# Gait trainer for rehabilitation clinics

**Who and why**
- Clinics re-teach walking after stroke or spinal injury. Two therapists now hold the patient and move the legs by hand.
- We need a lower limb rehabilitation exoskeleton with a wheeled frame: it holds the patient upright and moves hips and knees through a stored gait.
- Clinic technicians service it from a small stock of spares. We build 60 a year.

**Patient**
- Up to 100 kg. Hip to knee 380 to 450 mm, knee to sole 450 to 530 mm, pelvis 350 to 410 mm wide.

**Walking**
- Hip 10° back to 30° forward, knee 0 to 60°, one step in 1.2 s.
- Ordinary toe-off: hip 10° back with the knee bent 40°.
- Hip and knee torque: 0.9 N m per kg of body mass.

**Body support**
- Carries 1,000 N, raises any patient until the soles hang 100 mm clear, and never pushes the patient down.
- Shows the supported weight to within 3 kg.

**Other loads**
- Each foot 500 N down; each shin 400 N forward; each forearm support 500 N down; each hand grip 150 N in any direction.

**Size and place**
- Passes a door 1,000 mm wide and 2,000 mm high, wheels turned any way; at most 1,050 mm long and 90 kg.
- Indoors, dry, level floors. The therapist reaches both legs from the front.

**Power and safety**
- 24 V battery, 600 W; a 40-minute session without mains.
- Patient and therapist can each stop all drives. Without power, the patient can be lowered and the legs freed.
- Potential equalisation pin to DIN 42801.

**Cost**
- Material, bought parts and shop time: at most €22,000 a machine.

---

## What the patient asks of the machine

Sizes are in mm. The hip axis is the datum, and "behind" means behind the patient.

- **Joint torque:** 0.9 × 100 kg = 90 N m at each hip and knee.
- **Joint speed:** the knee bends 60° in half a 1.2 s step. A smooth curve peaks at π/2 × 60/0.6 = 157°/s.
- **Lift:** 981 N of patient and roughly 50 kg of moving frame make about 1,470 N.
- **Overhang:** the patient hangs in front of whatever lifts him, so the lift's guide sees a large moment at every height.

## Where to put the support

| Choice | Taken | Rejected, and why |
|---|---|---|
| Support | Column behind the patient, on a U-shaped base open to the front | Fixed overhead gantry: it must clear a standing adult raised 100, so it won't pass a 2,000 door |
| Column distance | 410 behind the hip | About 620, for free toe-off: 1,140 long against 1,050, and the patient's moment grows from 402 to about 610 N m |
| Lift guide | Four needle rollers | Plain pads: 3,640 N × 0.15 = 546 N of friction, a 56 kg error in the weight shown |
| Joint drive | Flat motor and strain wave gear on the joint axis | Screw actuator on a 60 crank: 1,500 N at 164 mm/s, which needs a ball screw and two more pivots a joint |
| Drive covers | Printed | Injection moulded: four moulds for 60 covers each a year, against the cost aim |

The side rails stand 700 apart on centres and run forward past the patient. With the castors trailing, the front wheels touch the floor 217 ahead of the hip axis, so the patient hangs inside the wheelbase. No crossbar closes the front.

The column distance is the main compromise. At toe-off the longest leg puts its heel 450 sin 10° + 552 sin 50° + 96 cos 50° = 563 behind the hip. The column's front face is at 370. The controller therefore brings the hip forward before it bends the knee far.

## A lift that weighs the patient and only pushes up

A 100 × 60 × 2.5 mast runs in a 180 × 80 × 3 column. The patient gives 981 N × 0.410 m = 402 N m; legs and frame bring it to about 510. Two shoes 280 apart turn that into 510/0.28/2 = 910 N on each roller. The mast bends with about 510,000/15,000 = 34 MPa.

Box tube varies by more than a running fit. The shoes therefore clear it by 1.5 a side, and acetal screws take up the remaining play.

A self-locking 3,000 N screw actuator hangs inside the mast. Its rod stands on a load cell that only rests in a cone in the column's foot. It can push the mast up, but has nothing to pull it down with. The 360 stroke moves the hip axis from 805 to 1,165 above the floor. A hand wheel on the same screw lowers the patient 4 a turn.

## One drive, four times

All four joints use the same drive pieces, which keeps the spares stock small and the batches at 240 a year.

- **Motor and gear:** 0.66 N m × 100 × 0.7 = 46 N m rated. The gear allows 110 N m at peak, against the 90 needed. 3,500 rpm/100 gives 210°/s.
- **Bearing:** one crossed roller ring carries the leg. 500 N on the foot acts up to 93 from it and tilts it with 47 N m, a couple of 0.7 kN across its 66 roller circle.
- **Brake:** 1.3 N m × 100 = 130 N m, applied by springs when power goes. Two 6 mm dowels key the output; alone they would see 102 MPa.
- **Stops:** a hardened pin in an arc groove allows 21° back to 108° forward at the hip, and −2 to 112° at the knee.

## Legs that fit different people

Each link has a shallow track in which a bar slides, clamped by two M8 screws and indexed every 10. This gives 370 to 490 from hip to knee and 420 to 590 from knee to sole. The spring index pin holds the leg while the screws are slack. Bars in the pelvic beam set the gap between the hips from 320 to 460.

Foot load bends the shank bar sideways: 500 N × 74.5 = 37 N m. At its weakest section, the ankle's stop groove, that is about 125 MPa, so links and bars are 7075. Two springs hold the foot level: 458 N × 14 = 6.4 N m before it gives.

The thigh cuff's shell takes the hip's peak as 110/0.211 = 521 N, 90 from its screws. Across the four screw holes a 6 mm shell bends with 122 MPa.

## Hanging the patient

Four 38 mm webbings carry the weight. Two run from the hangers above the hips, and two from a plate welded to the frame behind. If one pair carries all 1,000 N, a strap bears 650 N at most, against 5 kN seams, 10 kN anchors at the hips and 15 kN buckles behind.

## Materials and processes at 60 a year

Nothing here justifies hard tooling; only the foam pads get simple moulds.

| Pieces | Material | Process |
|---|---|---|
| Base, mast, boom, pelvic beam | S235 tube, 2 to 3 wall | sawn, drilled, welded, powder coated |
| Column | S355 tube | sawn, drilled in a jig |
| Links, length bars, hangers, foot brackets | 7075-T6 | milled, anodised; a powder oven would soften it |
| Pelvic arms, slide bars, footplates | 6061-T6 | milled |
| Gear and motor housings | 6061-T6 | turned |
| Rotor shaft | 42CrMo4 | turned, hardened, ground |
| Control box | DC01, 1 thick; 5052 front panels, 2 thick | laser-cut, folded |
| Covers | PA12 | powder printed, painted |
| Pads | self-skinning foam | moulded with draft |
| Harness, bands | webbing, padded nylon | cut, sewn |

Motors, gear sets, roller rings, brakes, encoders, actuator, load cell, castors, battery, buckles and collar are bought.

## Power, stops and leads

A 25.6 V, 20 Ah pack holds 512 Wh. The stop buttons on the boom, the handset and both arm rests lie in series in two channels. One feeds the contactor, the other the gate drivers and brakes, and either cuts the drives. One who kneels in front can't reach the boom, and with the handset would take the patient's only stop. So a button faces forward below each arm rest, 141 above the hip axis. With the brief's legs that is 993 to 1,143 above the floor, between shoulder and head height for one who kneels.

One 8 mm trunk serves each leg. It climbs the column in a duct and crosses to the mast in an energy chain of 65 bend radius, eight trunk diameters. It then hangs in a free loop to the hip.

## Assembly and service

1. Weld and coat the base, column and mast frame.
2. Fit actuator, column head and shoes to the mast, and lower it into the column.
3. Wire the box on its tray, then close the hood.
4. Build each drive on its link, and join each leg with its cuffs on the bench.
5. Hang the legs on dowels, fit the arm rests with their stop boxes, lay the leads, lift the hood again to plug them in, and fit the harness.

With the mast raised, the hood lifts off after four screws and the fan's plug. A drive's cover comes off after three screws, its cable bushes and the brake lever; at the thigh, the upper band is opened first.

## Check against the brief

The model that follows has no catch on its lift and no bonding leads, and its column stands too near for ordinary toe-off. All three hold up its release: the catch has to be designed, the leads have to be added, and the buyer has to answer the question below.

| Target | Verdict |
|---|---|
| Patient sizes | Met: ranges above |
| Hip and knee range, step time | Met: −21 to 108°, −2 to 112°, 210°/s |
| Ordinary toe-off | **Missed:** the heel would pass the column's front by about 120 to 190. Question to the buyer: may the machine be about 1,140 long, with the column 620 behind the hip? Guide and mast must then be worked out for the larger moment |
| 90 N m | Met at peak, 110 N m; motor heat over a session to be tested |
| Carry 1,000 N | Met by calculation: 1,000 + 490 = 1,490 N on the 3,000 N actuator, 123 MPa under the rollers in the column's wall against 355, and 650 N a strap against 5 kN seams; seams to be tested |
| Soles 100 clear | Met: 1,165 − 1,002 = 163 with the brief's longest leg |
| Never pushes down | The actuator can't. Under the motor, to be tested: the controller stops the descent once the load cell reads less than the moving frame's weight minus roller drag and the legs that stand on the floor; otherwise the frame's own weight would settle on the patient's legs. At the full weight, drag alone would stop an empty lift. **Missed** at the hand wheel, which no controller guards: the actuator needs a catch that blocks lowering, by motor or by hand, at that same load; its form and setting have to be worked out |
| Weight within 3 kg | To be tested; roller drag is estimated at 20 N, or 2 kg |
| Foot 500 N, shin 400 N | Met: 125 MPa, where 7075-T6 yields at about 500; about 80 MPa in the 5 mm shin plate, beside its strap slot, where 5052-H32 yields at about 190 |
| Forearm 500 N | Met: at the pad's outer edge, 930 N in the upper M8 tie screw, whose proof load is about 21 kN even in class 8.8 |
| Grip 150 N | Met in the arm tube, 77 MPa against 235 for S235; the pushed-on grip's hold against an upward pull is to be tested |
| Door and length | Met: 895 wide and 932 long with the castors at their worst angles; 1,510 high when lowered |
| 90 kg | To be weighed |
| Indoors; access from the front | Met: castors for dry, level floors; no crossbar, and 700 − 195 = 505 free between the front castors at their worst angles |
| 24 V, 600 W, 40 minutes | Met for a mean draw of 600 W: 512/600 h = 51 minutes. All five drives at their rating draw 53 A × 24 V = 1,270 W, so the gait's mean draw has to be worked out and measured |
| Stops, release without power | Stops met: the patient has the handset, a therapist beside the boom its button, and one who kneels in front the two below the arm rests. Release met; each brake lever must be held over by hand |
| DIN 42801 pin | Pin fitted on the base. The model has no bonding leads to column, mast and legs yet, and coating, anodising and greased rollers give no sure path: leads must be added, and the bond to column, mast and legs then tested |
| Spares | Met: one drive for four joints |
| €22,000 | Not costed; shared drives, sawn tube and printed covers serve it |

Two more limits remain. Holding a long leg level and straight asks an estimated 114 N m, more than the gear's peak. The brake has only 16 N m in hand there, and once it opens the drive can't hold the leg. The controller therefore lifts a straight leg no more than 45° forward, at 114 × sin 45° = 81 N m, and past that keeps the shank plumb. The patient's shank and foot, about 6 kg centred 270 below the knee, then ask 6 × 9.81 × 0.27 = 16 N m less, which leaves 98 N m for a level thigh. Such poses are held on the brake. If a straight leg does stand level on it, the knee bends first and the brake opens after. The shoulder straps fit shoulders 490 to 625 above the hip axis, and hang slack on a shorter trunk. A weak patient could slump in them. With the hip axis at 53% and the shoulders at 82% of body height, as is usual, the brief's shortest leg of 830 goes with shoulders about 450 above the hip axis. So a second yoke, which the model doesn't show, comes with the machine, its straps 150 shorter. They run up and down over the shoulder, which lowers the range by 75, to between 415 and 550. Two screws at the batten and two ladder locks change the yoke; its fit is to be tried on a short patient.

design.py (build123d, millimetres) builds the pieces and their assembly, and ends with product, the parts list, where each made piece names the folder of its shop programs. Its other words: bodies: what moves as one, the first standing still; joins: how the copies of a body hold; joints: a tree, each at 0 in the pose drawn; stops: copies that meet at the end of a range; couples: gears, screws, belts and cables; followers: pushed along until they touch; rolls: how it runs on the floor; springs: their two ends; cables: drawn only; order: each copy with the way it comes from, and how far; show: about six seconds of the product at work; along: threaded on before the wire is fixed; slings: cloth or cord fast to two bodies; carries: the load of its use; yearly: how many are made in a year; spec: the ratings, loads, sizes and flows of such a product; drives: what moves each axis; tools: tool points with their payload; tolerances: datums, sizes and fits that matter, by piece. Part 1 of 5:

FILE: design.py
"""Gait trainer: powered hips and knees that hang from a lift column on a wheeled base.
The patient faces -y, +x is the patient's left, and the hip axis stands over the origin."""

import math
from functools import cache

from build123d import *


# ---------------------------------------------------------------- sizes
PITCH = {3: 0.5, 4: 0.7, 5: 0.8, 6: 1.0, 8: 1.25, 10: 1.5, 12: 1.75, 16: 1.0, 18: 1.5}
CLEAR = {3: 3.4, 4: 4.5, 5: 5.5, 6: 6.6, 8: 9, 10: 11}
LEAD_IN = 0.5
EDGE_BREAK = 0.2  # brushed onto the cut edges of folded sheet and of tubes too long to tumble
PRESS = 0.02  # the hole for a pressed pin is reamed this much under size

# base
TUBE, WALL, TUBE_R = 50, 3, 5
BEAM_WALL, RAIL_WALL, MAST_WALL = 2.5, 2, 2.5
RAIL_X, RAIL_FRONT, RAIL_LENGTH, BASE_TOP = 350, -281, 814, 198
BASE_Z = BASE_TOP - TUBE / 2
BEAM_W, COLUMN_Y = 100, 410
CASTOR_YS = (-252, 485)
WHEEL_R, TRAIL, TRACK_IN, TRACK_OUT = 55, 35, 24, 44
BOSS_FLANGE = 3
CASTOR_TOP = BASE_TOP - TUBE - BOSS_FLANGE
FOOT_BOLTS = [(x, y) for x in (-65, 65) for y in (-20, 20)]
SLEEVE_D, SLEEVE_WALL = 22, 5
EARTH_AT = (280, 40)
DRAINS = [(s * 99, -38) for s in (1, -1)]
RIVET_NUT_D, RIVET_NUT_L = 9, 12  # M6
TUBE_FIT = 0.4  # play of a plate that is welded into a raw tube

# column and lift
COLUMN_W, COLUMN_D, COLUMN_H, COLUMN_R = 180, 80, 746, 6
COLUMN_TOP = BASE_TOP + COLUMN_H
BORE_W, BORE_D = COLUMN_W - 2 * WALL, COLUMN_D - 2 * WALL
FOOT_T, CELL_SEAT, CELL_H = 10, 22, 24
STRIP_W, STRIP_T = 100, 1.5
STRIP_SCREWS = [(x, z) for x in (-42, 42) for z in (25, 705)]
PORT_X, PORT_Z, CELL_PORT_D = 30, 22, 12  # for the load cell's lead, in the rear wall
HEAD_T = 20
HEAD_SPIGOT, HEAD_SCREW_Y, HEAD_SCREW_DOWN = 30, 18, 15
MAST_W, MAST_D, MAST_H, MAST_BOTTOM, MAST_CAP_T = 100, 60, 830, 380, 6
TOP_PORT, TOP_PORT_D = 789, 24  # for the actuator's lead
# Box tube varies by more than a running fit, so head and shoes clear it all round. The overhang, 510 N m with a 100 kg patient, stands on four needle rollers: the lower pair on the
# column's rear wall, the upper on its front wall. Each bears 910 N at every height (123 MPa in the wall), and all four drag about 20 N. Glide screws take up the play that is left
SHOE_H, SHOE_PITCH, TUBE_ROOM, GUIDE_PLAY, GLIDE_L, HEAD_ROOM = 32, 280, 1.5, 0.1, 16, 2.5
SHOE_W, SHOE_D = BORE_W - 2 * TUBE_ROOM, BORE_D - 2 * TUBE_ROOM
GUIDE_X, GUIDE_D, GUIDE_W, AXLE_D, AXLE_L = 71, 30, 15, 10, 32  # track roller NATR10
GUIDE_Y = (BORE_D - GUIDE_D) / 2
SHOE_SCREWS = [(x, z) for x in (-34, 34) for z in (8, 24)]
SHOE_GLIDES = [((s * GUIDE_X, GUIDE_PLAY - BORE_D / 2, 23), (0, 1, 0)) for s in (1, -1)] + [((s * (BORE_W / 2 - GUIDE_PLAY), -12, 9), (-s, 0, 0)) for s in (1, -1)]
LIFT = (-145, 215)  # at its lowest the shortest leg stands on the floor, and the boom stays 25 above the column head, clear of a finger
ACTUATOR_MOTOR, PISTON, SPINDLE_LEAD, ACTUATOR_PCD, WHEEL_Z = 140, 30, 4, 36, 7
ACTUATOR_END = ACTUATOR_MOTOR + PISTON + LIFT[1] - LIFT[0]
ROD_KEY_W, ROD_KEY_R = 6, 20  # the key that keeps the actuator's rod from turning with its screw
ROD_FOOT = BASE_TOP + FOOT_T + CELL_H
ROD_LENGTH = MAST_BOTTOM + MAST_H + LIFT[0] - ACTUATOR_MOTOR - ROD_FOOT
# The leads to the mast climb the column's back in a duct, and hang from there in a round energy chain, bent to eight times the thickest lead
DUCT_X, DUCT_Z, DUCT_L, DUCT_W, DUCT_D, DUCT_FLANGE = -15, 197, 440, 34, 10, 13
DUCT_GROMMET_T, DUCT_LANES = 6, {"lift": (12, 5), "left": (4.5, 8), "right": (-4.5, 8), "stop": (-12, 4)}  # place and diameter of each lead
DUCT_SCREWS = [(s * (DUCT_W / 2 + 8), z) for s in (1, -1) for z in (35, DUCT_L - 25)]
CHAIN_D, CHAIN_R, CHAIN_X, CHAIN_OUT, CHAIN_LOW, CHAIN_HIGH, CHAIN_BORE = 35, 65, 50, 33, 850, 1140, 17
CHAIN_BEND_Z = CHAIN_LOW - 30 - LIFT[1] / 2  # the bend moves half as far as the mast
CHAIN_END_H, CHAIN_FOOT_T, CHAIN_SCREW_X = 25, 5, 29
CHAIN_LUG_T, CHAIN_LUG_SCREW_X, CHAIN_CLIP_X = (COLUMN_D - MAST_D) / 2, 34, 18

# control box
BOX_W, BOX_D, BOX_H, BOX_Y, SHEET = 490, 135, 210, 383, 1
BOX_LIP, BOX_REAR_LIP, NOTCH_W, NOTCH_D = 12, 20, 182, 68
VENT_Y, VENT_Z, FAN_PITCH = 76, 116, 71.5
PANEL_X, PANEL_W, PANEL_SCREW_X, PANEL_SCREW_Y = 166, 150, 45, 19
PANEL_T, PANEL_FOOT, PANEL_LIP, PANEL_BRACE, PANEL_BRACE_H = 2, 30, 14, 60, 120
TRAY_SCREWS = [(-205, 58), (205, 58)]
BOX_SCREWS = [(s * PANEL_X + x, PANEL_SCREW_Y) for s in (1, -1) for x in (-PANEL_SCREW_X, PANEL_SCREW_X)] + TRAY_SCREWS
BEAM_NUTS = [(x, y + BOX_Y - COLUMN_Y) for x, y in BOX_SCREWS] + [EARTH_AT]
HOOD_SCREWS = [(x, z) for x in (-234, 234) for z in (40, 180)]
BATTERY_X, BATTERY_SCREWS = -161, [(x, z) for x in (-40, 40) for z in (50, 150)]
BREAKER_AT, SOCKET_AT, FUSE_AT, CONTACTOR_Y, CONTACTOR_PITCH = (-35, 165), (25, 165), (65, 165), 102, 56
DUMP_AT, DUMP_SCREWS = (-55, 50), [(-20, -11), (20, 11)]
MAIN_AT, MAIN_W, MAIN_H, MAIN_LIFT = (153, 105), 120, 180, 8
MAIN_HOLES = [(x, y) for x in (-55, 55) for y in (-85, 0, 85)]
BOARD_T = 1.6
MAIN_PLUGS = {"plus": (-22, 70), "minus": (-44, 70), "logic": (2, 78), "coil": (24, 80), "fan": (42, 80), "dump": (-46, 22), "left hip": (-46, -14), "left knee": (-46, -28),
              "right hip": (-46, -42), "right knee": (-46, -56), "left bus": (-42, -76), "right bus": (-26, -76), "lift": (10, -78), "cell": (40, -82), "stop": (42, -70)}

# pelvic frame
PELVIS_Y, PELVIS_Z, PELVIS_LENGTH = 192, 1109, 336
BOOM_W, CHEEK_T, CHEEK_L, CHEEK_H = MAST_W, 4, 150, 70
BOOM_Y, BOOM_Z = PELVIS_Y - TUBE / 2 + WALL, PELVIS_Z + TUBE  # it lies on the pelvic beam, and butts on the back post through its cap
BOOM_LENGTH = COLUMN_Y - MAST_D / 2 - BOOM_Y
STOP_BOX_Y, STOP_BOX_H, STOP_BOX_SCREW_X = 320, 44, 38
POST_D, POST_BOTTOM, POST_H = 30, 1025, 320
BACK_T, BACK_Z = 5, 975
BACK_Y = PELVIS_Y - TUBE / 2 - POST_D  # rear face of the back plate
BACK_SCREW_ZS, BACK_WINDOW_ZS = (1050, 1140, 1230, 1320), (1150, 1320)
WIDTH = (-40, 30)  # each side
SLIDE_W, SLIDE_H, SLIDE_LENGTH, SLIDE_SEAT, KNOB_X = 42, 36, 170, 6, 126
LINER_T, LINER_SHIM, LINER_SCREW_XS = 3, 0.8, (-80, -160)  # the shims are picked to suit the batch of tube
LINER_L = SLIDE_LENGTH - 6
WIDTH_Z, WIDTH_SCREW_L, LUG_X, LUG_T = 1045, 120, 146, 10
SLIDE_Y = PELVIS_Y + TUBE / 2 - WALL - SLIDE_W / 2  # the knob draws the bar against the rear wall; the tube's seam lies in the front one
HANGER_X, HANGER_T, HANGER_W, HANGER_H = 200, 12, 70, 210
ARM_X, ARM_T, SPACER_W, SPACER_D = HANGER_X + HANGER_T, 20, 61, 20
SPACER_Z, SPACER_H = 1040, 106
TIE_ZS, ARM_SCREW_Y, HANGER_SINK = (1060, 1113), 22, 8
ARM_DOWELS = [(ARM_SCREW_Y / 2, z) for z in (1076, 1130)]
TRUNK_D, KNEE_CABLE_D, CLIP_Y, CLIP_Z, CLIP_T, CLIP_REACH = 8, 9, 157, 1085, 1.2, 12
FINGER_ZS, COMB_T = (1094, 1113, 1132), 8
BLOCK_X, BLOCK_W, BLOCK_D, BLOCK_Z, CAP_T = ARM_X + ARM_T + SPACER_W, 42, 54, 1028, 9
BLOCK_WALL, CAP_ROOM = 4, 0.25  # the wall round the cap's spigot, and the glue gap on each side of it
ARM_TUBE, ARM_WALL, ARM_BEND, REST_X, REST_Z, GRIP_Y, GRIP_TOP, GRIP_LENGTH = 25, 2, 40, 324, 1150, -158, 1355, 135
REST_REAR, REST_END, REST_SLEEVE_D, REST_SLEEVE_L = 236, 95, 32, 115
BLOCK_TOP = REST_Z - ARM_TUBE / 2
FRONT_STOP_Z, STOP_LEAD_Z, STOP_LEAD_D = 1091, 1080, 4  # the stop buttons below the arm rests, for a therapist who kneels in front
ARM_PATHS = [[(0, GRIP_Y, GRIP_TOP - 6 - REST_Z), (0, GRIP_Y, 0), (0, REST_REAR, 0), (side * (REST_END - REST_X), REST_REAR, 0)] for side in (1, -1)]
REST_SCREW_Y, PEDESTAL_H, PAD_SCREWS = 12, 42, [(x, y) for x in (-18, 18) for y in (-32, 32)]
PAD_W, PAD_L, PAD_H, PAD_INSET, PAD_PLATE_T = 120, 200, 26, 16, 4
PAD_DRAFT = 4  # at the notches the mould's lid shuts on the pad's side wall

# legs
HIP_Z, THIGH, SHANK, SOLE = 950, 370, 400, 90
POSE = 3
HIP_RANGE, KNEE_RANGE, ANKLE_RANGE = (-21, 108), (-2, 112), (-25, 15)
THIGH_TRAVEL, SHANK_TRAVEL = (0, 120), (-70, 100)
KNEE_Y, KNEE_Z = -THIGH * math.sin(math.radians(POSE)), HIP_Z - THIGH * math.cos(math.radians(POSE))
ANKLE_Z = KNEE_Z - SHANK
JOINT_GAP, LINK_T, LINK_W, LINK_R, GROOVE = 2, 12, 85, 62, 2
HIP_X = ARM_X + JOINT_GAP  # inner face of the thigh link
KNEE_X = HIP_X + GROOVE + JOINT_GAP  # inner face of the shank link
THIGH_LINK, SHANK_LINK = 262, 285
THIGH_BAR_W, THIGH_BAR_TOP, THIGH_CLAMP = 50, 66, 80
SHANK_BAR_W, SHANK_BAR_T, SHANK_BAR_TOP, SHANK_CLAMP = 40, 10, 120, 132
CLAMP_PITCH, NUT_W, NUT_T, NUT_SEAT = 35, 18, 8, 4
HEAD_R = 50
STOP_R, STOP_D, STOP_L, STOP_OUT = 43, 8, 14, 6
BRIDGE_YS, BRIDGE_H, BRIDGE_PITCH = (-60, -186), 12, 32
DRIVER_W, DRIVER_L = 72, 134
DRIVER_PLUGS = {"in": (0, -17), "knee in": (0, -31), "knee out": (0, -45), "bus in": (-15, -53), "bus out": (15, -53),
                "motor": (0, 53), "hall": (-27, 54), "encoder": (25, 54), "brake": (28, 4)}
POST_X, POST_UP = 28, 15
DRUM_R, DRUM_Z, STEM_W, STEM_Z, SKIN = 64, 107, 84, 64.5, 2.5
DRIVER_Y = sum(BRIDGE_YS) / 2
BRIDGE_L = STEM_W - 2 * SKIN - 0.1
HIP_PORT, THIGH_PORT, KNEE_PORT = ((59, 21, 72), (0.35, 1, 0)), ((STEM_W / 2, -212, 42), (1, -1, 0)), ((-41, 49, 64), (0.1, 1, 0))
PORT_D, PORT_DEPTH, WASHER_T = 13, 18, 1.2
CUFF_AT, CUFF_W, CUFF_BLOCK_W, CUFF_BLOCK_T, CUFF_PIN_Z, CUFF_PIN_IN, BAND_T = 211, 86, 20, 16, 30, 8, 4
CUFF_SCREW_ZS, BAND_SPACER_D, SHELL_RELIEF = (-20, 20), 10, 24
SHELL_SCREW_ZS, CUFF_SHELL_T, CUFF_SHELL_R, CUFF_SHELL_WRAP, CUFF_REAR = (-31, *CUFF_SCREW_ZS, 31), 6, 57, 35, 89
SEAM_IN, SEAM_W, SEAM_DEPTH = 7, 0.8, 0.25
CUFF_X, UPPER_AT, UPPER_W = 31, 112, 80
THIGH_INDEX, SHANK_INDEX, INDEX_STEP = CUFF_AT, 245, 10
INDEX_W, INDEX_L, INDEX_Z, INDEX_PITCH, INDEX_STROKE = 32, 17, -4, 21, 5
SHIN_AT, SHIN_H, SHIN_PITCH, SHIN_BLOCK_T, SHIN_T = 96, 108, 58, 25, 5
SHIN_BLOCK_X, SHIN_BLOCK_H, SHIN_LEG_Y, SHIN_LEG_ZS = 186, 86, -32, (-14, 0, 14)
SHIN_PLATE_SCREWS = [(193, -35), (193, 35)]
SHIN_SLOT_X, SHIN_STUD_Z = 102, 36
SHIN_Y = -LINK_W / 2 - SHIN_BLOCK_T  # rear face of the shin plate
CUFF_HOLES = [CUFF_AT + z for z in SHELL_SCREW_ZS]
SHIN_HOLES = (SHIN_AT - SHIN_PITCH / 2, SHIN_AT + SHIN_PITCH / 2)
EDGE = LINK_W / 2
THIGH_EDGE_X, SHANK_EDGE_X = HIP_X + LINK_T / 2, KNEE_X + LINK_T / 2
CUFF_FRONT = -EDGE - CUFF_BLOCK_T - 2 * BAND_T  # front face of the front band
SHIN_SIDE_X, CALF_SLOT_X, CALF_SCREWS = 81, 201, [(-15, -13), (-15, 13)]
BUCKLE_Y = SHIN_Y - SHIN_T
BUCKLE_PIVOT = (243.5, BUCKLE_Y - 16)
CUSHION_X, CUSHION_T, BULB_X, BULB_Y, HOSE_Z = 138, 40, 226, -64, -44
BULB_DROPS = (106, 38)  # left and right hose
BAR_END, ROLLER_D, ROLLER_DROP = 11, 8, 4  # the end of the shank bar and its rollers, below the ankle axis
BRACKET_T, BRACKET_W, THRUST_T, ANKLE_STOP_R, FORK_T, FORK_FLOOR, JOURNAL_D = 13, 52, 1.5, 26, 10, -16, 16
FORK_GAP = SHANK_BAR_T + 2 * THRUST_T + 0.1
BRACKET_X = KNEE_X + GROOVE - SHANK_BAR_T - THRUST_T - BRACKET_T  # inner face of the foot bracket
SPRING_Y, SPRING_D, SPRING_WIRE, SPRING_COILS, SPRING_L, SPRING_FREE = 14, 16, 3.2, 10, 48, 57
PLUNGER_NOSE, PLUNGER_HEAD, PLUG_L = 12, 8, 10
SPRING_X, PLUNGER_Z = BRACKET_T + THRUST_T + SHANK_BAR_T / 2, -ROLLER_DROP - ROLLER_D / 2 - PLUNGER_NOSE
SPRING_Z = PLUNGER_Z - PLUNGER_HEAD - SPRING_L
FORK_BOTTOM = SPRING_Z - PLUG_L - 1
ANKLE_STOP = (ANKLE_STOP_R * -math.sin(math.radians(sum(ANKLE_RANGE) / 2)), ANKLE_STOP_R * math.cos(math.radians(sum(ANKLE_RANGE) / 2)))
FOOT_W, FOOT_FRONT, FOOT_REAR, FOOT_PLATE_T, TREAD_T = 110, -134, 96, 16, 4
FOOT_Z = -SOLE - TREAD_T - FOOT_PLATE_T  # underside of the footplate, from the ankle axis
FOOT_SCREW_YS, FOOT_DOWEL_YS, BINDING_YS, SOLE_T = (-15, 0, 15), (-26, 26), (-90, -44), 2
BINDING_HS = (104, 142)

# drive, along its axis from the inner face of the link
RING_ID, RING_OD, RING_Z, RING_T, RING_IN_PCD, RING_OUT_PCD = 35, 95, 8, 15, 45, 83  # crossed roller ring RU66
GEAR_OD, FLEX_Z, SPLINE_Z, SPLINE_T, RATIO = 85, 29, 39, 7, 100  # strain wave set CSD-25
SPLINE_PCD, FLEX_PCD, FLEX_BORE, FLEX_BOSS, WAVE_PCD, WAVE_BORE = 75, 30, 20, 3.5, 30, 24  # its seats: 12 M3, 9 M5 and 4 M3
CASE_D, CASE_Z, CASE_PCD, FLANGE_Z = 108, 42, 98, 54
O_RING_D, O_RING_CORD, O_GROOVE_R, O_GROOVE_T = 86, 1.5, 44.7, 1.15
MOTOR_D, STATOR_D, STATOR_Z, STATOR_T, ROTOR_BORE, ROTOR_TOP = 86, 69, 59.5, 17, 30, 74.5
SEAL_Z, SEAL_T, SEAL_D, WAVE_WASHER_T = 49.5, 3, 21, 1
BEARING_ZS, BEARING_ID, BEARING_OD, BEARING_T = (54, 78), 15, 24, 5  # bearings 6802: the front one floats, the rear one locates the rotor both ways
BELL_Z, BELL_PCD, BRAKE_Z, BRAKE_T, BRAKE_PCD = 78.5, 78, 83, 14.5, 48
DISC_Z, DISC_HUB, RELEASE_Z, RELEASE_T, RELEASE_R, RELEASE_TURN, LEVER_R = 85.6, 4, 92.5, 7, 26.2, 15, 36
SHAFT_END, SHAFT_BORE, SHAFT_FLAT, SHAFT_LOW, SHAFT_STEP, SHAFT_TOP = 12, 7, 5.2, 37.5, 85.5, 93
WAVE_HUB_Z, WAVE_HUB_TOP, CLIP_GROOVE = 40, 49, 1.1
HUB_D, HUB_PILOT, RECESS_Z, CLAMP_RING_T, ROD_D, ROD_Z, ROD_L, MAGNET_T = 58, 30, -8, 2, 5, 14, 83, 3
HUB_DOWEL_D, HUB_DOWEL_L = 6, 36  # two pass through upper link, hub, roller ring and flange; alone they would bear the brake's 130 N m with 102 MPa of shear
RING_DOWEL_HOLE = 6.2  # the spigot alone centres the roller ring; retaining compound fills its holes round the dowels, and bears 32 MPa under the brake's torque
DOWEL_ZONE = 0.025  # in hub and flange, pilot and dowel holes lie within this diameter of their true places
LEAD_R, LEAD_SLOT, SEAT_R = 28, 10, BEARING_OD / 2 + 0.01  # both bearing seats are H7
RING_TOP, SPLINE_TOP, BRAKE_TOP = RING_Z + RING_T, SPLINE_Z + SPLINE_T, BRAKE_Z + BRAKE_T
WAVE_Z, MAGNET_TOP = SPLINE_Z + 0.5, ROD_Z + ROD_L + MAGNET_T
ENCODER_Z = MAGNET_TOP + 0.8
SHAFT_GROOVES = [(11.5, WAVE_HUB_Z - CLIP_GROOVE), (14.3, BRAKE_Z)]  # for circlips DIN 471, 12 and 15

# harness
BELT_X, BELT_FRONT, BELT_R, WEB_T, WEB_W = 152, -64, 38, 2, 38
PLY, LAP = WEB_T + 0.1, 65  # from one ply of doubled webbing to the next; the length of a box-stitched lap
CHEST_Z, CHEST_W, WAIST_Z, WAIST_W = 1235, 92, 1060, 114
BUCKLE_BAR_X, BUCKLE_BAR_T = 20, 6
BATTEN_X, BATTEN_W, BATTEN_H, BATTEN_T, BATTEN_PITCH, YOKE_Z = 78, 56, 40, 3, 30, 1370
BATTENS = [(s * BATTEN_X, z) for z in (CHEST_Z, WAIST_Z) for s in (1, -1)] + [(0, YOKE_Z)]
BELT_HOLES = [(x + s * BATTEN_PITCH / 2, z) for x, z in BATTENS for s in (1, -1)]
BACK_PAD_T, YOKE_T = 22, 4
PAD_Y = BACK_Y - BACK_T - BACK_PAD_T  # front face of the back pad
CALF_X = SHIN_SIDE_X - SHIN_T / 2 - WEB_T / 2
STRAP_X, STRAP_W, STRAP_T, SHOULDER_Z, CHEST_BEND = 115, 60, 4, 1540, 1425
STRAP_REAR, STRAP_FRONT, CHEST_SLOPE = PAD_Y - YOKE_T - STRAP_T / 2, BELT_FRONT - WEB_T + STRAP_T / 2, math.radians(24)
LOCK_Z, LOCK_PITCH, LOCK_TAIL = 1346, 18, 120
FRONT_STITCH, TAB_STITCH = (0, 1102, 30, 24), (0, -1, 18, 20)  # middle and size of each box of stitches
GROIN_TOP, GROIN_KNEE, GROIN_END, GROIN_Y, GROIN_X, GROIN_SLANT = 1090, 1008, 812, -38, 38, 9
FLAP_Y, FLAP_W, FLAP_TOP, FLAP_END = 32, 90, 956, 848
# The patient hangs on four straps of 12 kN webbing, each with its own metal anchor: two hip straps cradle the waist belt, and so the groin straps' front ends, from the hangers above
# the hip axis; two seat webbings hold their rear ends from the steel frame. With either pair alone under 1000 N a strap bears 650 N at most, and its 5 kN seams over seven times that
SEAT_X, SEAT_SLOPE, SEAT_PLATE_W, SEAT_PLATE_L, SEAT_PLATE_T, SEAT_SCREW_UP, SEAT_BAR = 26, 30, 80, 60, 8, 36, 70
ANCHOR_Z, ANCHOR_T, ANCHOR_DROP, ANCHOR_OUT = 1147, 4, 23, 5.5
NECK_AT, NECK_R, FOAM_T, SHELL_T = (0, 14, 1552), 74, 14, 4
# the collar's sections: angle from the throat, lower and upper edge, and how far each flares out
COLLAR_FRONT = [(0, -114, -2, 8, 14), (20, -108, 3, 8, 14), (40, -86, 20, 8, 13), (60, -50, 44, 6, 11), (80, -10, 58, 2, 9), (94, 4, 56, 1, 6), (102, 14, 44, 0.5, 2)]
COLLAR_BACK = [(180, -14, 92, 12, 10), (160, -12, 92, 11, 10), (140, -6, 92, 8, 9), (122, 2, 88, 4, 8), (111, 6, 80, 2, 6), (104, 18, 62, 1, 2)]
COLLAR_BAND = [(angle, 24 - drop, 54 - drop, 0.5, 0.5) for angle, drop in ((180, 0), (165, 0), (150, 0), (135, 1), (120, 4), (105, 9), (90, 17), (75, 29), (60, 42))] + [(53, -17, -1, 0.2, 0.2)]
COLLAR_HOLES = [(34, -60), (41, -54), (41, -46)]


# ---------------------------------------------------------------- helpers
def ring(count, circle, first=0):
    """Points evenly round a bolt circle."""
    turns = [math.radians(first + 360 * k / count) for k in range(count)]
    return [(circle / 2 * math.cos(t), circle / 2 * math.sin(t)) for t in turns]


OUTER_BOLTS, INNER_BOLTS, HUB_DOWELS = ring(8, RING_OUT_PCD, 22.5), ring(8, RING_IN_PCD, 22.5), ring(2, RING_IN_PCD, 90)
SPLINE_BOLTS, FLEX_BOLTS, WAVE_BOLTS, CASE_BOLTS = ring(12, SPLINE_PCD), ring(9, FLEX_PCD), ring(4, WAVE_PCD, 45), ring(6, CASE_PCD, 30)
BELL_BOLTS, BRAKE_BOLTS, KEY_HOLES, ACTUATOR_BOLTS = ring(4, BELL_PCD, 45), ring(3, BRAKE_PCD, 90), ring(4, RING_OUT_PCD, 45), ring(4, ACTUATOR_PCD, 45)
LEAD_HOLES = {4: (1.5, -31.5), 2: (-2.5, -32)}  # by the diameter of the lead
BRIDGE_BOLTS = [(x, y) for y in BRIDGE_YS for x in (-BRIDGE_PITCH / 2, BRIDGE_PITCH / 2)]
SLIDE_BOLTS = [(y, z) for y in (-12, 12) for z in (-10, 10)]
FAN_BOLTS = [(a * FAN_PITCH / 2, b * FAN_PITCH / 2) for a in (-1, 1) for b in (-1, 1)]
UP, DOWN, LEFT, RIGHT, REAR, FRONT = (0, 0, 1), (0, 0, -1), (1, 0, 0), (-1, 0, 0), (0, 1, 0), (0, -1, 0)


def level(points, z):
    return [(x, y, z) for x, y in points]


def on_axis(*heights):
    return [(0, 0, z) for z in heights]


def outline(corners, plane=Plane.XY):
    """A sketch through corners (x, y), or (x, y, radius) where the corner is rounded."""
    points, runs = [Vector(c[:2]) for c in corners], []
    for k, (p, corner) in enumerate(zip(points, corners)):
        radius = corner[2] if len(corner) > 2 else 0
        a, b = (points[k - 1] - p).normalized(), (points[(k + 1) % len(points)] - p).normalized()
        half = math.radians(a.get_angle(b)) / 2
        cut = radius / math.tan(half)
        runs.append((p + a * cut, p + (a + b).normalized() * (radius / math.sin(half) - radius), p + b * cut) if radius else (p,))
    with BuildSketch(plane) as sketch:
        with BuildLine():
            for run, following in zip(runs, runs[1:] + runs[:1]):
                if len(run) == 3:
                    ThreePointArc(*run)
                if (following[0] - run[-1]).length > 1e-6:
                    Line(run[-1], following[0])
        make_face()
    return sketch.sketch


def mirrored(half):
    """The corners of a symmetric outline, from those on its +x side."""
    return half + [(-c[0], *c[1:]) for c in reversed(half) if c[0]]


def beside(path, gap):
    """The path (x, y, bend radius) that runs a gap to the left of the given one."""
    points, corners = [Vector(c[:2]) for c in path], []
    ways = [(b - a).normalized() for a, b in zip(points, points[1:])]
    for p, corner, a, b in zip(points, path, ways[:1] + ways, ways + ways[-1:]):
        q = p + Vector(-(a + b).Y, (a + b).X) * (gap / (1 + a.dot(b)))
        corners.append((q.X, q.Y, *[radius - gap * math.copysign(1, a.cross(b).Z) for radius in corner[2:]]))
    return corners


def ribbon(path, thickness, plane=Plane.XY):
    """The section of a strap or bent sheet along its middle line (x, y, bend radius)."""
    return outline(beside(path, thickness / 2) + beside(path, -thickness / 2)[::-1], plane)


def slab(width, depth, radius, at=(0, 0, 0), normal=UP, wall=0):
    """A rectangle with round corners; with a wall, the section of a box tube."""
    with BuildSketch(Plane(at, x_dir=REAR if normal[0] else LEFT, z_dir=normal)) as sketch:
        RectangleRounded(width, depth, radius)
        if wall:
            RectangleRounded(width - 2 * wall, depth - 2 * wall, radius - wall, mode=Mode.SUBTRACT)
    return sketch.sketch


def slot(a, b, width, plane=Plane.XY):
    with BuildSketch(plane) as sketch:
        SlotCenterPoint(((a[0] + b[0]) / 2, (a[1] + b[1]) / 2), b, width)
    return sketch.sketch


def turn(profile, mode=Mode.ADD):
    """Revolves corners (radius, z) about the z axis; a third value chamfers that corner."""
    points, corners = [Vector(c[:2]) for c in profile], []
    for k, (p, corner) in enumerate(zip(points, profile)):
        ends = (points[k - 1], points[(k + 1) % len(points)])
        corners += [tuple(p + (q - p).normalized() * corner[2])[:2] for q in ends] if len(corner) > 2 else [corner]
    revolve(outline(corners, Plane.XZ), Axis.Z, mode=mode)


def peg(d, spots, way, length, mode=Mode.ADD):
    with Locations(*[Location(Plane(spot, z_dir=way)) for spot in spots]):
        Cylinder(d / 2, length, align=(Align.CENTER, Align.CENTER, Align.MIN), mode=mode)


def drill(d, spots, way, depth):
    peg(d, spots, way, depth, Mode.SUBTRACT)


def tap(size, spots, way, depth):
    """A blind thread, drilled three pitches deeper."""
    drill(size, spots, way, depth)
    drill(size - PITCH[size], spots, way, depth + 3 * PITCH[size])


def sink(d, spots, way):
    """A 90 degree countersink or lead-in, d across at the face."""
    with Locations(*[Location(Plane(spot, z_dir=way)) for spot in spots]):
        Cone(d / 2, d / 8, 3 * d / 8, align=(Align.CENTER, Align.CENTER, Align.MIN), mode=Mode.SUBTRACT)


def block(x0, x1, y0, y1, z0, z1, mode=Mode.ADD):
    with Locations((x0, y0, z0)):
        Box(x1 - x0, y1 - y0, z1 - z0, align=Align.MIN, mode=mode)


def cut_edges(part, thickness=SHEET):
    """The edges round both faces of a folded sheet, without those of its round holes."""
    skins = [face for face in part.faces() if 2 * face.area > thickness * sum(edge.length for edge in face.edges())]
    edges = [edge for face in skins for wire in face.wires() if len(wire.edges()) > 1 for edge in wire.edges()]
    return [edge for edge in edges if edges.count(edge) == 1]


def tube_ends(part, axis):
    return [edge for face in part.faces().filter_by(axis) for edge in face.edges()]


def other_hand(piece):
    with BuildPart() as part:
        add(piece)
        mirror(about=Plane.YZ, mode=Mode.REPLACE)
    return part.part


# ---------------------------------------------------------------- standard parts
CAP_HEAD = {3: (5.5, 3, 2.5), 4: (7, 4, 3), 5: (8.5, 5, 4), 6: (10, 6, 5), 8: (13, 8, 6)}
BUTTON_HEAD = {3: (5.7, 1.65, 2), 4: (7.6, 2.2, 2.5), 5: (9.5, 2.75, 3), 6: (10.5, 3.3, 4), 8: (14, 4.4, 5), 10: (17.5, 5.5, 6)}
SUNK_HEAD = {3: (6.72, 1.86, 2), 4: (8.96, 2.48, 2.5), 6: (13.44, 3.72, 4)}


@cache
def make_screw(kind, size, length):
    """ISO 4762 cap, ISO 7380 button or ISO 10642 countersunk screw."""
    d, h, key = {"cap": CAP_HEAD, "button": BUTTON_HEAD, "sunk": SUNK_HEAD}[kind][size]
    head = {"cap": [(size / 2, 0), (d / 2, 0), (d / 2, h, size / 10), (0, h)],
            "button": [(size / 2, 0), (d / 2, 0), (d / 2, 0.15 * h), (0.4 * d, 0.62 * h), (0.22 * d, h), (0, h)],
            "sunk": [(size / 2, -h), (d / 2, 0), (0, 0)]}[kind]
    with BuildPart() as part:
        turn([(0, -length), (size / 2, -length, size / 10), *head])
        with BuildSketch(Plane.XY.offset(head[-1][1])):
            RegularPolygon(key / 2, 6, major_radius=False)
        extrude(amount=-0.55 * h, mode=Mode.SUBTRACT)
    return part.part


@cache
def make_ring(bore, outside, z0, z1):
    with BuildPart() as part:
        turn([(bore / 2, z0), (outside / 2, z0), (outside / 2, z1), (bore / 2, z1)])
    return part.part


@cache
def make_dowel(d, length):
    edge = min(d, length) / 10
    with BuildPart() as part:
        turn([(0, 0), (d / 2, 0, edge), (d / 2, length, edge), (0, length)])
    return part.part


@cache
def make_set_screw(size, length, key):
    """Its flat point is at z = -length."""
    with BuildPart() as part:
        turn([(0, -length), (size / 2, -length, min(0.12 * size, 0.8)), (size / 2, 0), (0, 0)])
        with BuildSketch():
            RegularPolygon(key / 2, 6, major_radius=False)
        extrude(amount=-0.39 * length, mode=Mode.SUBTRACT)
    return part.part


def make_glide_screw():
    """Its sliding face is at z = 0; a key goes in from either end."""
    with BuildPart() as part:
        turn([(0, 0), (5, 0, LEAD_IN), (5, GLIDE_L, LEAD_IN), (0, GLIDE_L)])
        with BuildSketch():
            RegularPolygon(2, 6, major_radius=False)
        extrude(amount=GLIDE_L, mode=Mode.SUBTRACT)
    return part.part


def make_circlip(groove):
    r = groove / 2
    with BuildPart() as part:  # DIN 471
        turn([(r, 0), (r + 2, 0), (r + 2, 1), (r, 1)])
        peg(3.2, [(s * 2.4, r + 1.3, 0) for s in (1, -1)], UP, 1)
        drill(1.6, [(s * 2.4, r + 1.3, 0) for s in (1, -1)], UP, 1)
        block(-0.9, 0.9, 0, groove, 0, 1, Mode.SUBTRACT)
    return part.part


def make_lock_nut():
    with BuildPart() as part:  # ISO 7040, M10
        add(make_hex(16, 8.4, 10))
        turn([(0, 8.4), (7.5, 8.4), (7.5, 11.4, 1), (0, 11.4)])
        drill(10, [(0, 0, 0)], UP, 11.4)
    return part.part


def make_hex(key, length, bore, stud=0):
    """A nut, or a spacer post with a blind thread on top and a stud below."""
    with BuildPart() as part:
        with BuildSketch():
            RegularPolygon(key / 2, 6, major_radius=False)
        extrude(amount=length)
        drill(bore, [(0, 0, length)], DOWN, min(length, 8))
        if stud:
            peg(bore, [(0, 0, 0)], DOWN, stud)
    return part.part


def make_clinch_nut():
    with BuildPart() as part:
        turn([(2, -0.9), (2.7, -0.9), (2.7, 0), (3.95, 0), (3.95, 2), (2, 2)])
    return part.part


def make_rivet_nut():
    r = RIVET_NUT_D / 2
    with BuildPart() as part:
        turn([(3, -RIVET_NUT_L), (r, -RIVET_NUT_L, LEAD_IN), (r, -LEAD_IN), (r + LEAD_IN, 0), (3, 0)])
    return part.part


def rivet_holes(spots, way):
    drill(RIVET_NUT_D, spots, way, WALL)
    sink(RIVET_NUT_D + 2 * LEAD_IN, spots, way)


def make_cable_bush(bore):
    """Is laid round the cable and pushed in once the cover is on; its barb springs out behind the boss, and takes a pull."""
    r = PORT_D / 2
    with BuildPart() as part:
        turn([(bore / 2, -2), (r - 0.5, -2), (r + 0.8, 0), (r + 0.3, 0), (r + 0.3, 14), (bore / 2, 14)])
    return part.part


def make_cable_clip(d=TRUNK_D):
    """The cable runs along y; x = 0 is the face that the clip is screwed to."""
    r = d / 2 + CLIP_T
    with BuildPart() as part:
        block(0, 2 * CLIP_T, -6, 6, 0, CLIP_REACH + 6)
        peg(2 * r, [(r, -6, 0)], REAR, 12)
        drill(d, [(r, -6, 0)], REAR, 12)
        drill(CLEAR[5], [(0, 0, CLIP_REACH)], LEFT, 2 * CLIP_T)
    return part.part


def make_grommet(hole, wall):
    r = hole / 2
    with BuildPart() as part:
        turn([(3, -2), (r - 0.5, -2), (r + 0.7, 0), (r, 0), (r, wall), (r + 3, wall), (r + 3, wall + 2, 1), (3, wall + 2)])
    return part.part


# ---------------------------------------------------------------- base
def make_side_rail():
    with BuildPart() as part:
        extrude(slab(TUBE, TUBE, TUBE_R, normal=REAR, wall=RAIL_WALL), RAIL_LENGTH, dir=REAR)
        chamfer(tube_ends(part, Axis.Y), EDGE_BREAK)
        drill(20.2, [(0, y - RAIL_FRONT, -TUBE / 2) for y in CASTOR_YS], UP, RAIL_WALL)
    return part.part


def make_rear_beam():
    length = 2 * RAIL_X - TUBE
    with BuildPart() as part:
        extrude(slab(BEAM_W, TUBE, TUBE_R, normal=LEFT, wall=BEAM_WALL), length / 2, dir=LEFT, both=True)
        chamfer(tube_ends(part, Axis.X), EDGE_BREAK)
        drill(SLEEVE_D + 0.2, level(FOOT_BOLTS, TUBE / 2), DOWN, TUBE)
        rivet_holes(level(BEAM_NUTS, TUBE / 2), DOWN)
        drill(5, level(DRAINS, -TUBE / 2), UP, BEAM_WALL)  # they drain the beam before it is coated; screws close them
    return part.part


def make_rail_cap():
    with BuildPart() as part:
        extrude(slab(TUBE - 2, TUBE - 2, TUBE_R - 1), 2)
    return part.part


def make_castor_boss():
    with BuildPart() as part:
        turn([(6, 0), (19, 0, LEAD_IN), (19, BOSS_FLANGE), (10, BOSS_FLANGE), (10, 24, 1), (6, 24)])
    return part.part


def make_beam_sleeve():
    with BuildPart() as part:  # keeps the column bolts from crushing the beam
        peg(SLEEVE_D, [(0, 0, 0)], UP, TUBE)
        drill(SLEEVE_D - 2 * SLEEVE_WALL, [(0, 0, 0)], UP, TUBE)
    return part.part


def make_end_plug():
    with BuildPart() as part:
        extrude(slab(TUBE, TUBE, TUBE_R), 4)
        fillet(part.faces().sort_by(Axis.Z)[-1].edges(), 2)
        extrude(slab(TUBE - 2 * RAIL_WALL, TUBE - 2 * RAIL_WALL, 4, wall=2), 14, dir=DOWN)
    return part.part


def make_castor_stem():
    with BuildPart() as part:
        turn([(0, 95), (8, 95), (8, 128), (28, 128, 1), (28, CASTOR_TOP, 3), (6, CASTOR_TOP), (6, CASTOR_TOP + 20, 1), (0, CASTOR_TOP + 20)])
    return part.part


def make_castor_fork():
    with BuildPart() as part:
        turn([(0, 34), (21, 34, 3), (27, 105), (27, 128), (8.05, 128), (8.05, 94.9), (0, 94.9)])
        extrude(outline([(0, 34), (58, 34, 18), (72, 80, 20), (40, 116, 10), (0, 116)], Plane.YZ), 17, both=True)
        drill(2 * WHEEL_R + 3, [(TRACK_IN - 1, TRAIL, WHEEL_R)], LEFT, 10)
        drill(2 * WHEEL_R + 3, [(1 - TRACK_IN, TRAIL, WHEEL_R)], RIGHT, 10)
        peg(24, [(0.1 - TRACK_IN, TRAIL, WHEEL_R)], LEFT, 2 * TRACK_IN - 0.2)
        drill(10.1, [(-TRACK_IN, TRAIL, WHEEL_R)], LEFT, 2 * TRACK_IN)
        extrude(outline(mirrored([(12, 30), (9, 54, 3)]), Plane.XZ.offset(14)), 20, dir=FRONT, mode=Mode.SUBTRACT)
    return part.part


def make_castor_wheel():
    half = [(5, TRACK_IN), (45, TRACK_IN), (45, TRACK_OUT - 1), (40, TRACK_OUT), (37, TRACK_OUT + 0.2), (36.5, TRACK_OUT - 0.6), (36, TRACK_OUT + 0.3), (12, TRACK_OUT + 1.5), (11, TRACK_OUT + 1), (0, TRACK_OUT + 1)]
    with BuildPart() as part:
        turn(half + [(r, -z) for r, z in reversed(half)])
    return part.part


def make_castor_tyre():
    with BuildPart() as part:
        revolve(outline([(45, TRACK_IN), (WHEEL_R, TRACK_IN, 6), (WHEEL_R, TRACK_OUT, 8), (45, TRACK_OUT)], Plane.XZ), Axis.Z)
    return part.part


def make_castor_pedal():
    with BuildPart() as part:
        extrude(outline([(28.5, 116), (40, 116), (52, 120, 6), (74, 113, 3), (76, 128, 4), (50, 134, 12), (28.5, 128)], Plane.YZ), 16, both=True)
    return part.part


def make_earth_pin():
    with BuildPart() as part:
        turn([(0, -12), (3, -12), (3, 0), (9, 0), (9, 8, 2), (3, 8), (3, 14, 1), (0, 14)])
    return part.part


# ---------------------------------------------------------------- column and lift
def make_column():
    with BuildPart() as part:
        extrude(slab(COLUMN_W, COLUMN_D, COLUMN_R, wall=WALL), COLUMN_H)
        drill(3, [(x, -COLUMN_D / 2, z) for x, z in STRIP_SCREWS], REAR, WALL)
        drill(CELL_PORT_D, [(PORT_X, COLUMN_D / 2, PORT_Z)], FRONT, WALL)
        drill(3, [(DUCT_X + x, COLUMN_D / 2, DUCT_Z + z) for x, z in DUCT_SCREWS], FRONT, WALL)
        drill(4, [(CHAIN_X + s * CHAIN_SCREW_X, COLUMN_D / 2, CHAIN_LOW + CHAIN_END_H / 2 - BASE_TOP) for s in (1, -1)], FRONT, WALL)
        drill(CLEAR[6], [(-COLUMN_W / 2, s * HEAD_SCREW_Y, COLUMN_H - HEAD_SCREW_DOWN) for s in (1, -1)], LEFT, COLUMN_W)
    return part.part


def make_column_foot():
    with BuildPart() as part:
        extrude(slab(BORE_W - TUBE_FIT, BORE_D - TUBE_FIT, 4), FOOT_T)
        drill(10, level(FOOT_BOLTS, 0), UP, FOOT_T)
        drill(8, [(0, 0, 0)], UP, FOOT_T)
        sink(CELL_SEAT, [(0, 0, FOOT_T)], DOWN)
    return part.part


def make_column_strip():
    with BuildPart() as part:
        extrude(outline(mirrored([(STRIP_W / 2, 1, 2), (STRIP_W / 2, COLUMN_H - 1, 2)])), STRIP_T, dir=UP)
        drill(CLEAR[3], level(STRIP_SCREWS, 0), UP, STRIP_T)
    return part.part


def make_column_head():
    """Closes the column round the mast without touching it. Its spigot lies on the column's front wall; the tube's seam lies at the rear."""
    half = BORE_W / 2 - TUBE_ROOM
    with BuildPart() as part:
        extrude(slab(COLUMN_W + 24, COLUMN_D + 20, 6), HEAD_T)
        extrude(slab(2 * half, BORE_D - TUBE_ROOM, 5, (0, -TUBE_ROOM / 2, 0)), HEAD_SPIGOT, dir=DOWN)
        extrude(slab(MAST_W + 2 * HEAD_ROOM, MAST_D + 2 * HEAD_ROOM, 6.5, (0, 0, HEAD_T)), HEAD_T + HEAD_SPIGOT, dir=DOWN, mode=Mode.SUBTRACT)
        for s in (1, -1):
            tap(6, [(s * half, t * HEAD_SCREW_Y, -HEAD_SCREW_DOWN) for t in (1, -1)], (-s, 0, 0), 19)
    return part.part


def make_head_shim():
    """Fills the room beside the head's spigot; it is cut from the sheet that suits the batch of tube."""
    with BuildPart() as part:
        extrude(slab(2 * HEAD_SCREW_Y + 20, 24, 3), TUBE_ROOM)
        drill(CLEAR[6], [(s * HEAD_SCREW_Y, 0, 0) for s in (1, -1)], UP, TUBE_ROOM)
    return part.part


def make_mast_shoe():
    """Has a fork for a roller on each side of the mast, and lies on the mast between them. The upper shoe is the lower one turned round."""
    with BuildPart() as part:
        extrude(slab(SHOE_W, SHOE_D, 3), SHOE_H)
        extrude(slab(MAST_W + 2 * TUBE_ROOM, MAST_D + TUBE_ROOM, 6.1, (0, -TUBE_ROOM / 2, 0)), SHOE_H, mode=Mode.SUBTRACT)
        for s in (1, -1):
            extrude(slab(GUIDE_W + 0.2, GUIDE_D + 10, 4.2, (s * GUIDE_X, GUIDE_Y, 0)), SHOE_H, mode=Mode.SUBTRACT)
            axle = [(s * SHOE_W / 2, GUIDE_Y, SHOE_H / 2)]
            drill(AXLE_D - PRESS, axle, (-s, 0, 0), AXLE_L + 4)
            sink(AXLE_D + 2 * LEAD_IN, axle, (-s, 0, 0))
        drill(CLEAR[4], [(x, SHOE_D / 2, z) for x, z in SHOE_SCREWS], FRONT, 8)
        sink(SUNK_HEAD[4][0] + 1, [(x, SHOE_D / 2, z) for x, z in SHOE_SCREWS], FRONT)
        for at, way in SHOE_GLIDES:
            drill(10, [at], way, 42)
    return part.part


def make_guide_roller():
    half = GUIDE_W / 2
    side = [(8.03, half - 2.05), (11.55, half - 2.05), (11.55, half - 0.5), (GUIDE_D / 2, half - 0.5, 0.6)]
    with BuildPart() as part:
        turn(side + [(r, -z, *edge) for r, z, *edge in reversed(side)])
    return part.part


def make_guide_race():
    """The roller's inner ring with its two side washers."""
    half = GUIDE_W / 2
    side = [(AXLE_D / 2, half, 0.3), (11.5, half), (11.5, half - 2), (8, half - 2)]
    with BuildPart() as part:
        turn(side + [(r, -z, *edge) for r, z, *edge in reversed(side)])
    return part.part


def make_cable_duct(brushed=True):
    x, mid, bend = (DUCT_W + SHEET) / 2, SHEET / 2, 1.5 * SHEET
    with BuildPart() as part:
        extrude(ribbon(mirrored([(DUCT_W / 2 + DUCT_FLANGE, mid), (x, mid, bend), (x, DUCT_D + mid, bend)]), SHEET), DUCT_L, dir=UP)
        drill(CLEAR[3], [(x, 0, z) for x, z in DUCT_SCREWS], REAR, SHEET)
        if brushed:
            chamfer(cut_edges(part), EDGE_BREAK)
    return part.part

def make_duct_grommet():
    """Closes a mouth of the duct, keeps the leads off its edge, and grips each in a slot."""
    with BuildPart() as part:
        extrude(slab(DUCT_W, DUCT_D, SHEET, (0, DUCT_D / 2, 0)), DUCT_GROMMET_T)
        for x, d in DUCT_LANES.values():
            extrude(slot((x, 0), (x, DUCT_D / 2), d - 0.6), DUCT_GROMMET_T, dir=UP, mode=Mode.SUBTRACT)
    return part.part


def make_chain_bracket():
    """Holds an end of the energy chain below, and grips the leads above; y = 0 is its foot."""
    with BuildPart() as part:
        extrude(outline(mirrored([(CHAIN_SCREW_X + 5, 0), (CHAIN_SCREW_X + 5, CHAIN_FOOT_T, 1), (22, CHAIN_FOOT_T, 2), (22, CHAIN_OUT + 22, 21)])), CHAIN_END_H, dir=UP)
        drill(CHAIN_BORE, [(0, CHAIN_OUT, 0)], UP, CHAIN_END_H)
        drill(CLEAR[4], [(s * CHAIN_SCREW_X, 0, CHAIN_END_H / 2) for s in (1, -1)], REAR, CHAIN_FOOT_T)
    return part.part


def make_chain_lug():
    """Lies across the mast's back, and carries the chain's moving end and a clip for the left trunk."""
    end, mid = CHAIN_X - 2 * CHAIN_R, CHAIN_END_H / 2
    with BuildPart() as part:
        block(end - CHAIN_SCREW_X - 7, CHAIN_LUG_SCREW_X + 10, 0, CHAIN_LUG_T, 0, CHAIN_END_H)
        drill(CLEAR[5], [(s * CHAIN_LUG_SCREW_X, 0, mid) for s in (1, -1)], REAR, CHAIN_LUG_T)
        drill(4, [(end + s * CHAIN_SCREW_X, 0, mid) for s in (1, -1)], REAR, CHAIN_LUG_T)
        drill(5, [(CHAIN_CLIP_X, 0, mid)], REAR, CHAIN_LUG_T)
    return part.part


def make_mast():
    with BuildPart() as part:
        extrude(slab(MAST_W, MAST_D, COLUMN_R, wall=MAST_WALL), MAST_H)
        chamfer(tube_ends(part, Axis.Z), EDGE_BREAK)
        drill(4, [(x, MAST_D / 2, z) for x, z in SHOE_SCREWS], FRONT, MAST_WALL)
        drill(4, [(x, -MAST_D / 2, SHOE_PITCH + z) for x, z in SHOE_SCREWS], REAR, MAST_WALL)
        drill(5, [(s * CHAIN_LUG_SCREW_X, MAST_D / 2, CHAIN_HIGH + CHAIN_END_H / 2 - MAST_BOTTOM) for s in (1, -1)], FRONT, MAST_WALL)
        drill(TOP_PORT_D, [(-MAST_W / 2, 0, TOP_PORT)], LEFT, MAST_WALL)
    return part.part


def make_mast_cap():
    """Rests on the actuator's flange, and so carries mast and patient."""
    with BuildPart() as part:
        extrude(slab(MAST_W - 2, MAST_D - 2, COLUMN_R - 1), MAST_CAP_T)
        drill(20.4, [(0, 0, 0)], UP, MAST_CAP_T)
        drill(CLEAR[5], level(ACTUATOR_BOLTS, 0), UP, MAST_CAP_T)
    return part.part


def make_boom():
    with BuildPart() as part:
        extrude(slab(BOOM_W, TUBE, TUBE_R, normal=REAR, wall=WALL), BOOM_LENGTH, dir=REAR)
        drill(5, [(0, BOOM_LENGTH / 2, -TUBE / 2)], UP, WALL)  # vent for welding
        drill(4, [(s * STOP_BOX_SCREW_X, STOP_BOX_Y - BOOM_Y, TUBE / 2) for s in (1, -1)], DOWN, WALL)
    return part.part


def make_boom_cap():
    with BuildPart() as part:
        extrude(slab(BOOM_W - 2, TUBE - 2, TUBE_R - 1), WALL)
    return part.part


def make_cheek():
    """Leads the boom's moment into the mast's side wall; x forward from its rear edge, y up from the boom's underside."""
    with BuildPart() as part:
        extrude(outline([(0, 0, 4), (CHEEK_L, TUBE_R + 2, 6), (CHEEK_L, TUBE - TUBE_R - 2, 6), (MAST_D - COLUMN_R, CHEEK_H, 10), (0, CHEEK_H, 4)]), CHEEK_T, dir=UP)
        drill(32, [(MAST_D / 2 - COLUMN_R, MAST_BOTTOM + TOP_PORT - BOOM_Z + TUBE / 2, 0)], UP, CHEEK_T)
    return part.part


def make_pelvic_beam():
    with BuildPart() as part:
        extrude(slab(TUBE, TUBE, TUBE_R, normal=LEFT, wall=WALL), PELVIS_LENGTH / 2, dir=LEFT, both=True)
        chamfer(tube_ends(part, Axis.X), EDGE_BREAK)
        for s in (1, -1):
            ends = [(s * (KNOB_X + WIDTH[0] + 0.2), 0), (s * (KNOB_X + WIDTH[1] - 0.2), 0)]
            extrude(slot(*ends, 8.4, Plane.XZ.offset(-TUBE / 2)), WALL, dir=FRONT, mode=Mode.SUBTRACT)
    return part.part


def make_width_lug():
    """The nut of a width screw, welded under the pelvic beam; the origin is on its thread."""
    top = PELVIS_Z - TUBE / 2 - WIDTH_Z
    with BuildPart() as part:
        extrude(outline(mirrored([(10, -11, 8), (17, top)])), LUG_T, dir=UP)
        drill(10, [(0, 0, 0)], UP, LUG_T)
    return part.part


def make_back_post():
    with BuildPart() as part:
        extrude(slab(TUBE, POST_D, TUBE_R, wall=WALL), POST_H)
        chamfer(tube_ends(part, Axis.Z), EDGE_BREAK)
        rivet_holes([(0, -POST_D / 2, z - POST_BOTTOM) for z in BACK_SCREW_ZS], REAR)
    return part.part


def make_rest_sleeve():
    with BuildPart() as part:
        peg(REST_SLEEVE_D, [(0, 0, 0)], UP, REST_SLEEVE_L)
        drill(REST_SLEEVE_D - 2 * WALL, [(0, 0, 0)], UP, REST_SLEEVE_L)
    return part.part


def make_actuator_case():
    """Hangs under the mast cap, its rod downward; z = 0 is its flange."""
    motor, end = -ACTUATOR_MOTOR, -ACTUATOR_END
    with BuildPart() as part:
        turn([(5.05, 4), (10, 4, LEAD_IN), (10, 0), (24, 0, 1), (24, end - 20, 2), (14.05, end - 20), (14.05, end), (18.05, end), (18.05, motor), (5.05, motor),
              (5.05, motor + 9.95), (10.05, motor + 9.95), (10.05, motor + 20.05), (5.05, motor + 20.05)])
        block(17, ROD_KEY_R + 0.05, -ROD_KEY_W / 2 - 0.05, ROD_KEY_W / 2 + 0.05, end, motor, Mode.SUBTRACT)
        drill(5, level(ACTUATOR_BOLTS, 0), DOWN, 12)
    return part.part


def make_actuator_spindle():
    """The lead screw; its upper end comes out through the mast cap, with a flat for the hand wheel."""
    motor, top = -ACTUATOR_MOTOR, WHEEL_Z + 22
    with BuildPart() as part:
        turn([(0, -ACTUATOR_END), (8, -ACTUATOR_END, 1), (8, motor - 0.1), (5, motor - 0.1), (5, motor + 10), (10, motor + 10), (10, motor + 20), (5, motor + 20), (5, top, LEAD_IN), (0, top)])
        block(4, 6, -5, 5, WHEEL_Z + 2, top, Mode.SUBTRACT)
    return part.part


def make_actuator_rod():
    top, bore = ROD_LENGTH, ROD_LENGTH - ACTUATOR_END + ACTUATOR_MOTOR - 10
    with BuildPart() as part:
        turn([(0, 0), (14, 0, 1), (14, top - PISTON), (18, top - PISTON), (18, top), (8.05, top), (8.05, bore), (0, bore)])
        block(17, ROD_KEY_R, -ROD_KEY_W / 2, ROD_KEY_W / 2, top - PISTON, top)
        drill(12, [(0, 0, 0)], UP, 18)
    return part.part


def make_load_cell():
    """Weighs what the lift carries. Its cone only rests in the column's foot, so the actuator can push the mast up, but never pull it down on the patient's legs."""
    r = CELL_SEAT / 2
    with BuildPart() as part:
        turn([(0, -5), (r - 5, -5), (r, 0), (r, 2), (20, 2, 1), (20, CELL_H, 1), (6, CELL_H), (6, CELL_H + 14, 1), (0, CELL_H + 14)])
    return part.part


def make_hand_wheel():
    """Lowers the patient without power, 4 mm a turn; its handle is drawn folded in."""
    with BuildPart() as part:
        turn([(5.02, 0), (11, 0, 1), (11, 13), (32, 15), (32, 13), (40, 13, 3), (40, 27, 3), (32, 27), (32, 19), (11, 19), (11, 22, 1), (5.02, 22)])
        peg(12, [(-33, 17, 25)], LEFT, 66)
        drill(5, [(0, 0, 8)], LEFT, 12)
    return part.part


def make_stop_box():
    with BuildPart() as part:
        extrude(slab(64, 64, 6), STOP_BOX_H)
        extrude(slab(2 * STOP_BOX_SCREW_X + 12, 20, 5), 4)
        drill(CLEAR[4], [(s * STOP_BOX_SCREW_X, 0, 0) for s in (1, -1)], UP, 4)
    return part.part


def make_stop_button(d):
    with BuildPart() as part:
        turn([(0, 0), (0.375 * d, 0), (0.375 * d, 0.2 * d, 1), (d / 4, 0.2 * d), (d / 4, 0.4 * d), (d / 2, 0.4 * d), (d / 2, 0.65 * d, d / 10), (0, 0.7 * d)])
    return part.part


def make_handset():
    """Keys below, display in the middle, stop button above."""
    with BuildPart() as part:
        extrude(slab(56, 120, 12), 22)
        fillet(part.faces().sort_by(Axis.Z)[-1].edges(), 4)
        peg(11, [(x, y, 22) for x in (-15, 0, 15) for y in (-44, -29)], UP, 1.5)
        extrude(slab(42, 36, 2, (0, 0, 22)), 0.8, dir=DOWN, mode=Mode.SUBTRACT)
        drill(25, [(0, 0, 0)], UP, 4)
    return part.part


# ---------------------------------------------------------------- control box
def make_box_tray(brushed=True):
    mid, half = SHEET / 2, BOX_W / 2 - 3.5
    wall = BOX_D - SHEET
    with BuildPart() as part:
        extrude(ribbon([(SHEET + 0.2, mid), (wall - mid, mid, SHEET + mid), (wall - mid, BOX_H - 2)], SHEET, Plane.YZ), half, dir=LEFT, both=True)
        extrude(slab(NOTCH_W, 2 * NOTCH_D, 3), SHEET, mode=Mode.SUBTRACT)
        drill(CLEAR[6], level(BOX_SCREWS, 0), UP, SHEET)
        drill(CLEAR[4], [(s * CONTACTOR_PITCH / 2, CONTACTOR_Y, 0) for s in (1, -1)], UP, SHEET)
        drill(5.4, [(x, wall, z) for x, z in HOOD_SCREWS], FRONT, SHEET)
        drill(CLEAR[5], [(BATTERY_X + x, wall, z) for x, z in BATTERY_SCREWS], FRONT, SHEET)
        drill(4.2, [(MAIN_AT[0] + x, wall, MAIN_AT[1] + z) for x, z in MAIN_HOLES], FRONT, SHEET)
        drill(16.2, [(x, wall, z) for x, z in (BREAKER_AT, SOCKET_AT, FUSE_AT)], FRONT, SHEET)
        drill(CLEAR[3], [(DUMP_AT[0] + x, wall, DUMP_AT[1] + z) for x, z in DUMP_SCREWS], FRONT, SHEET)
        for x in range(-80, 81, 10):  # air inlet
            extrude(slot((x, 80), (x, 125), 4, Plane.XZ.offset(-wall)), SHEET, dir=FRONT, mode=Mode.SUBTRACT)
        if brushed:
            chamfer(cut_edges(part), EDGE_BREAK)
    return part.part
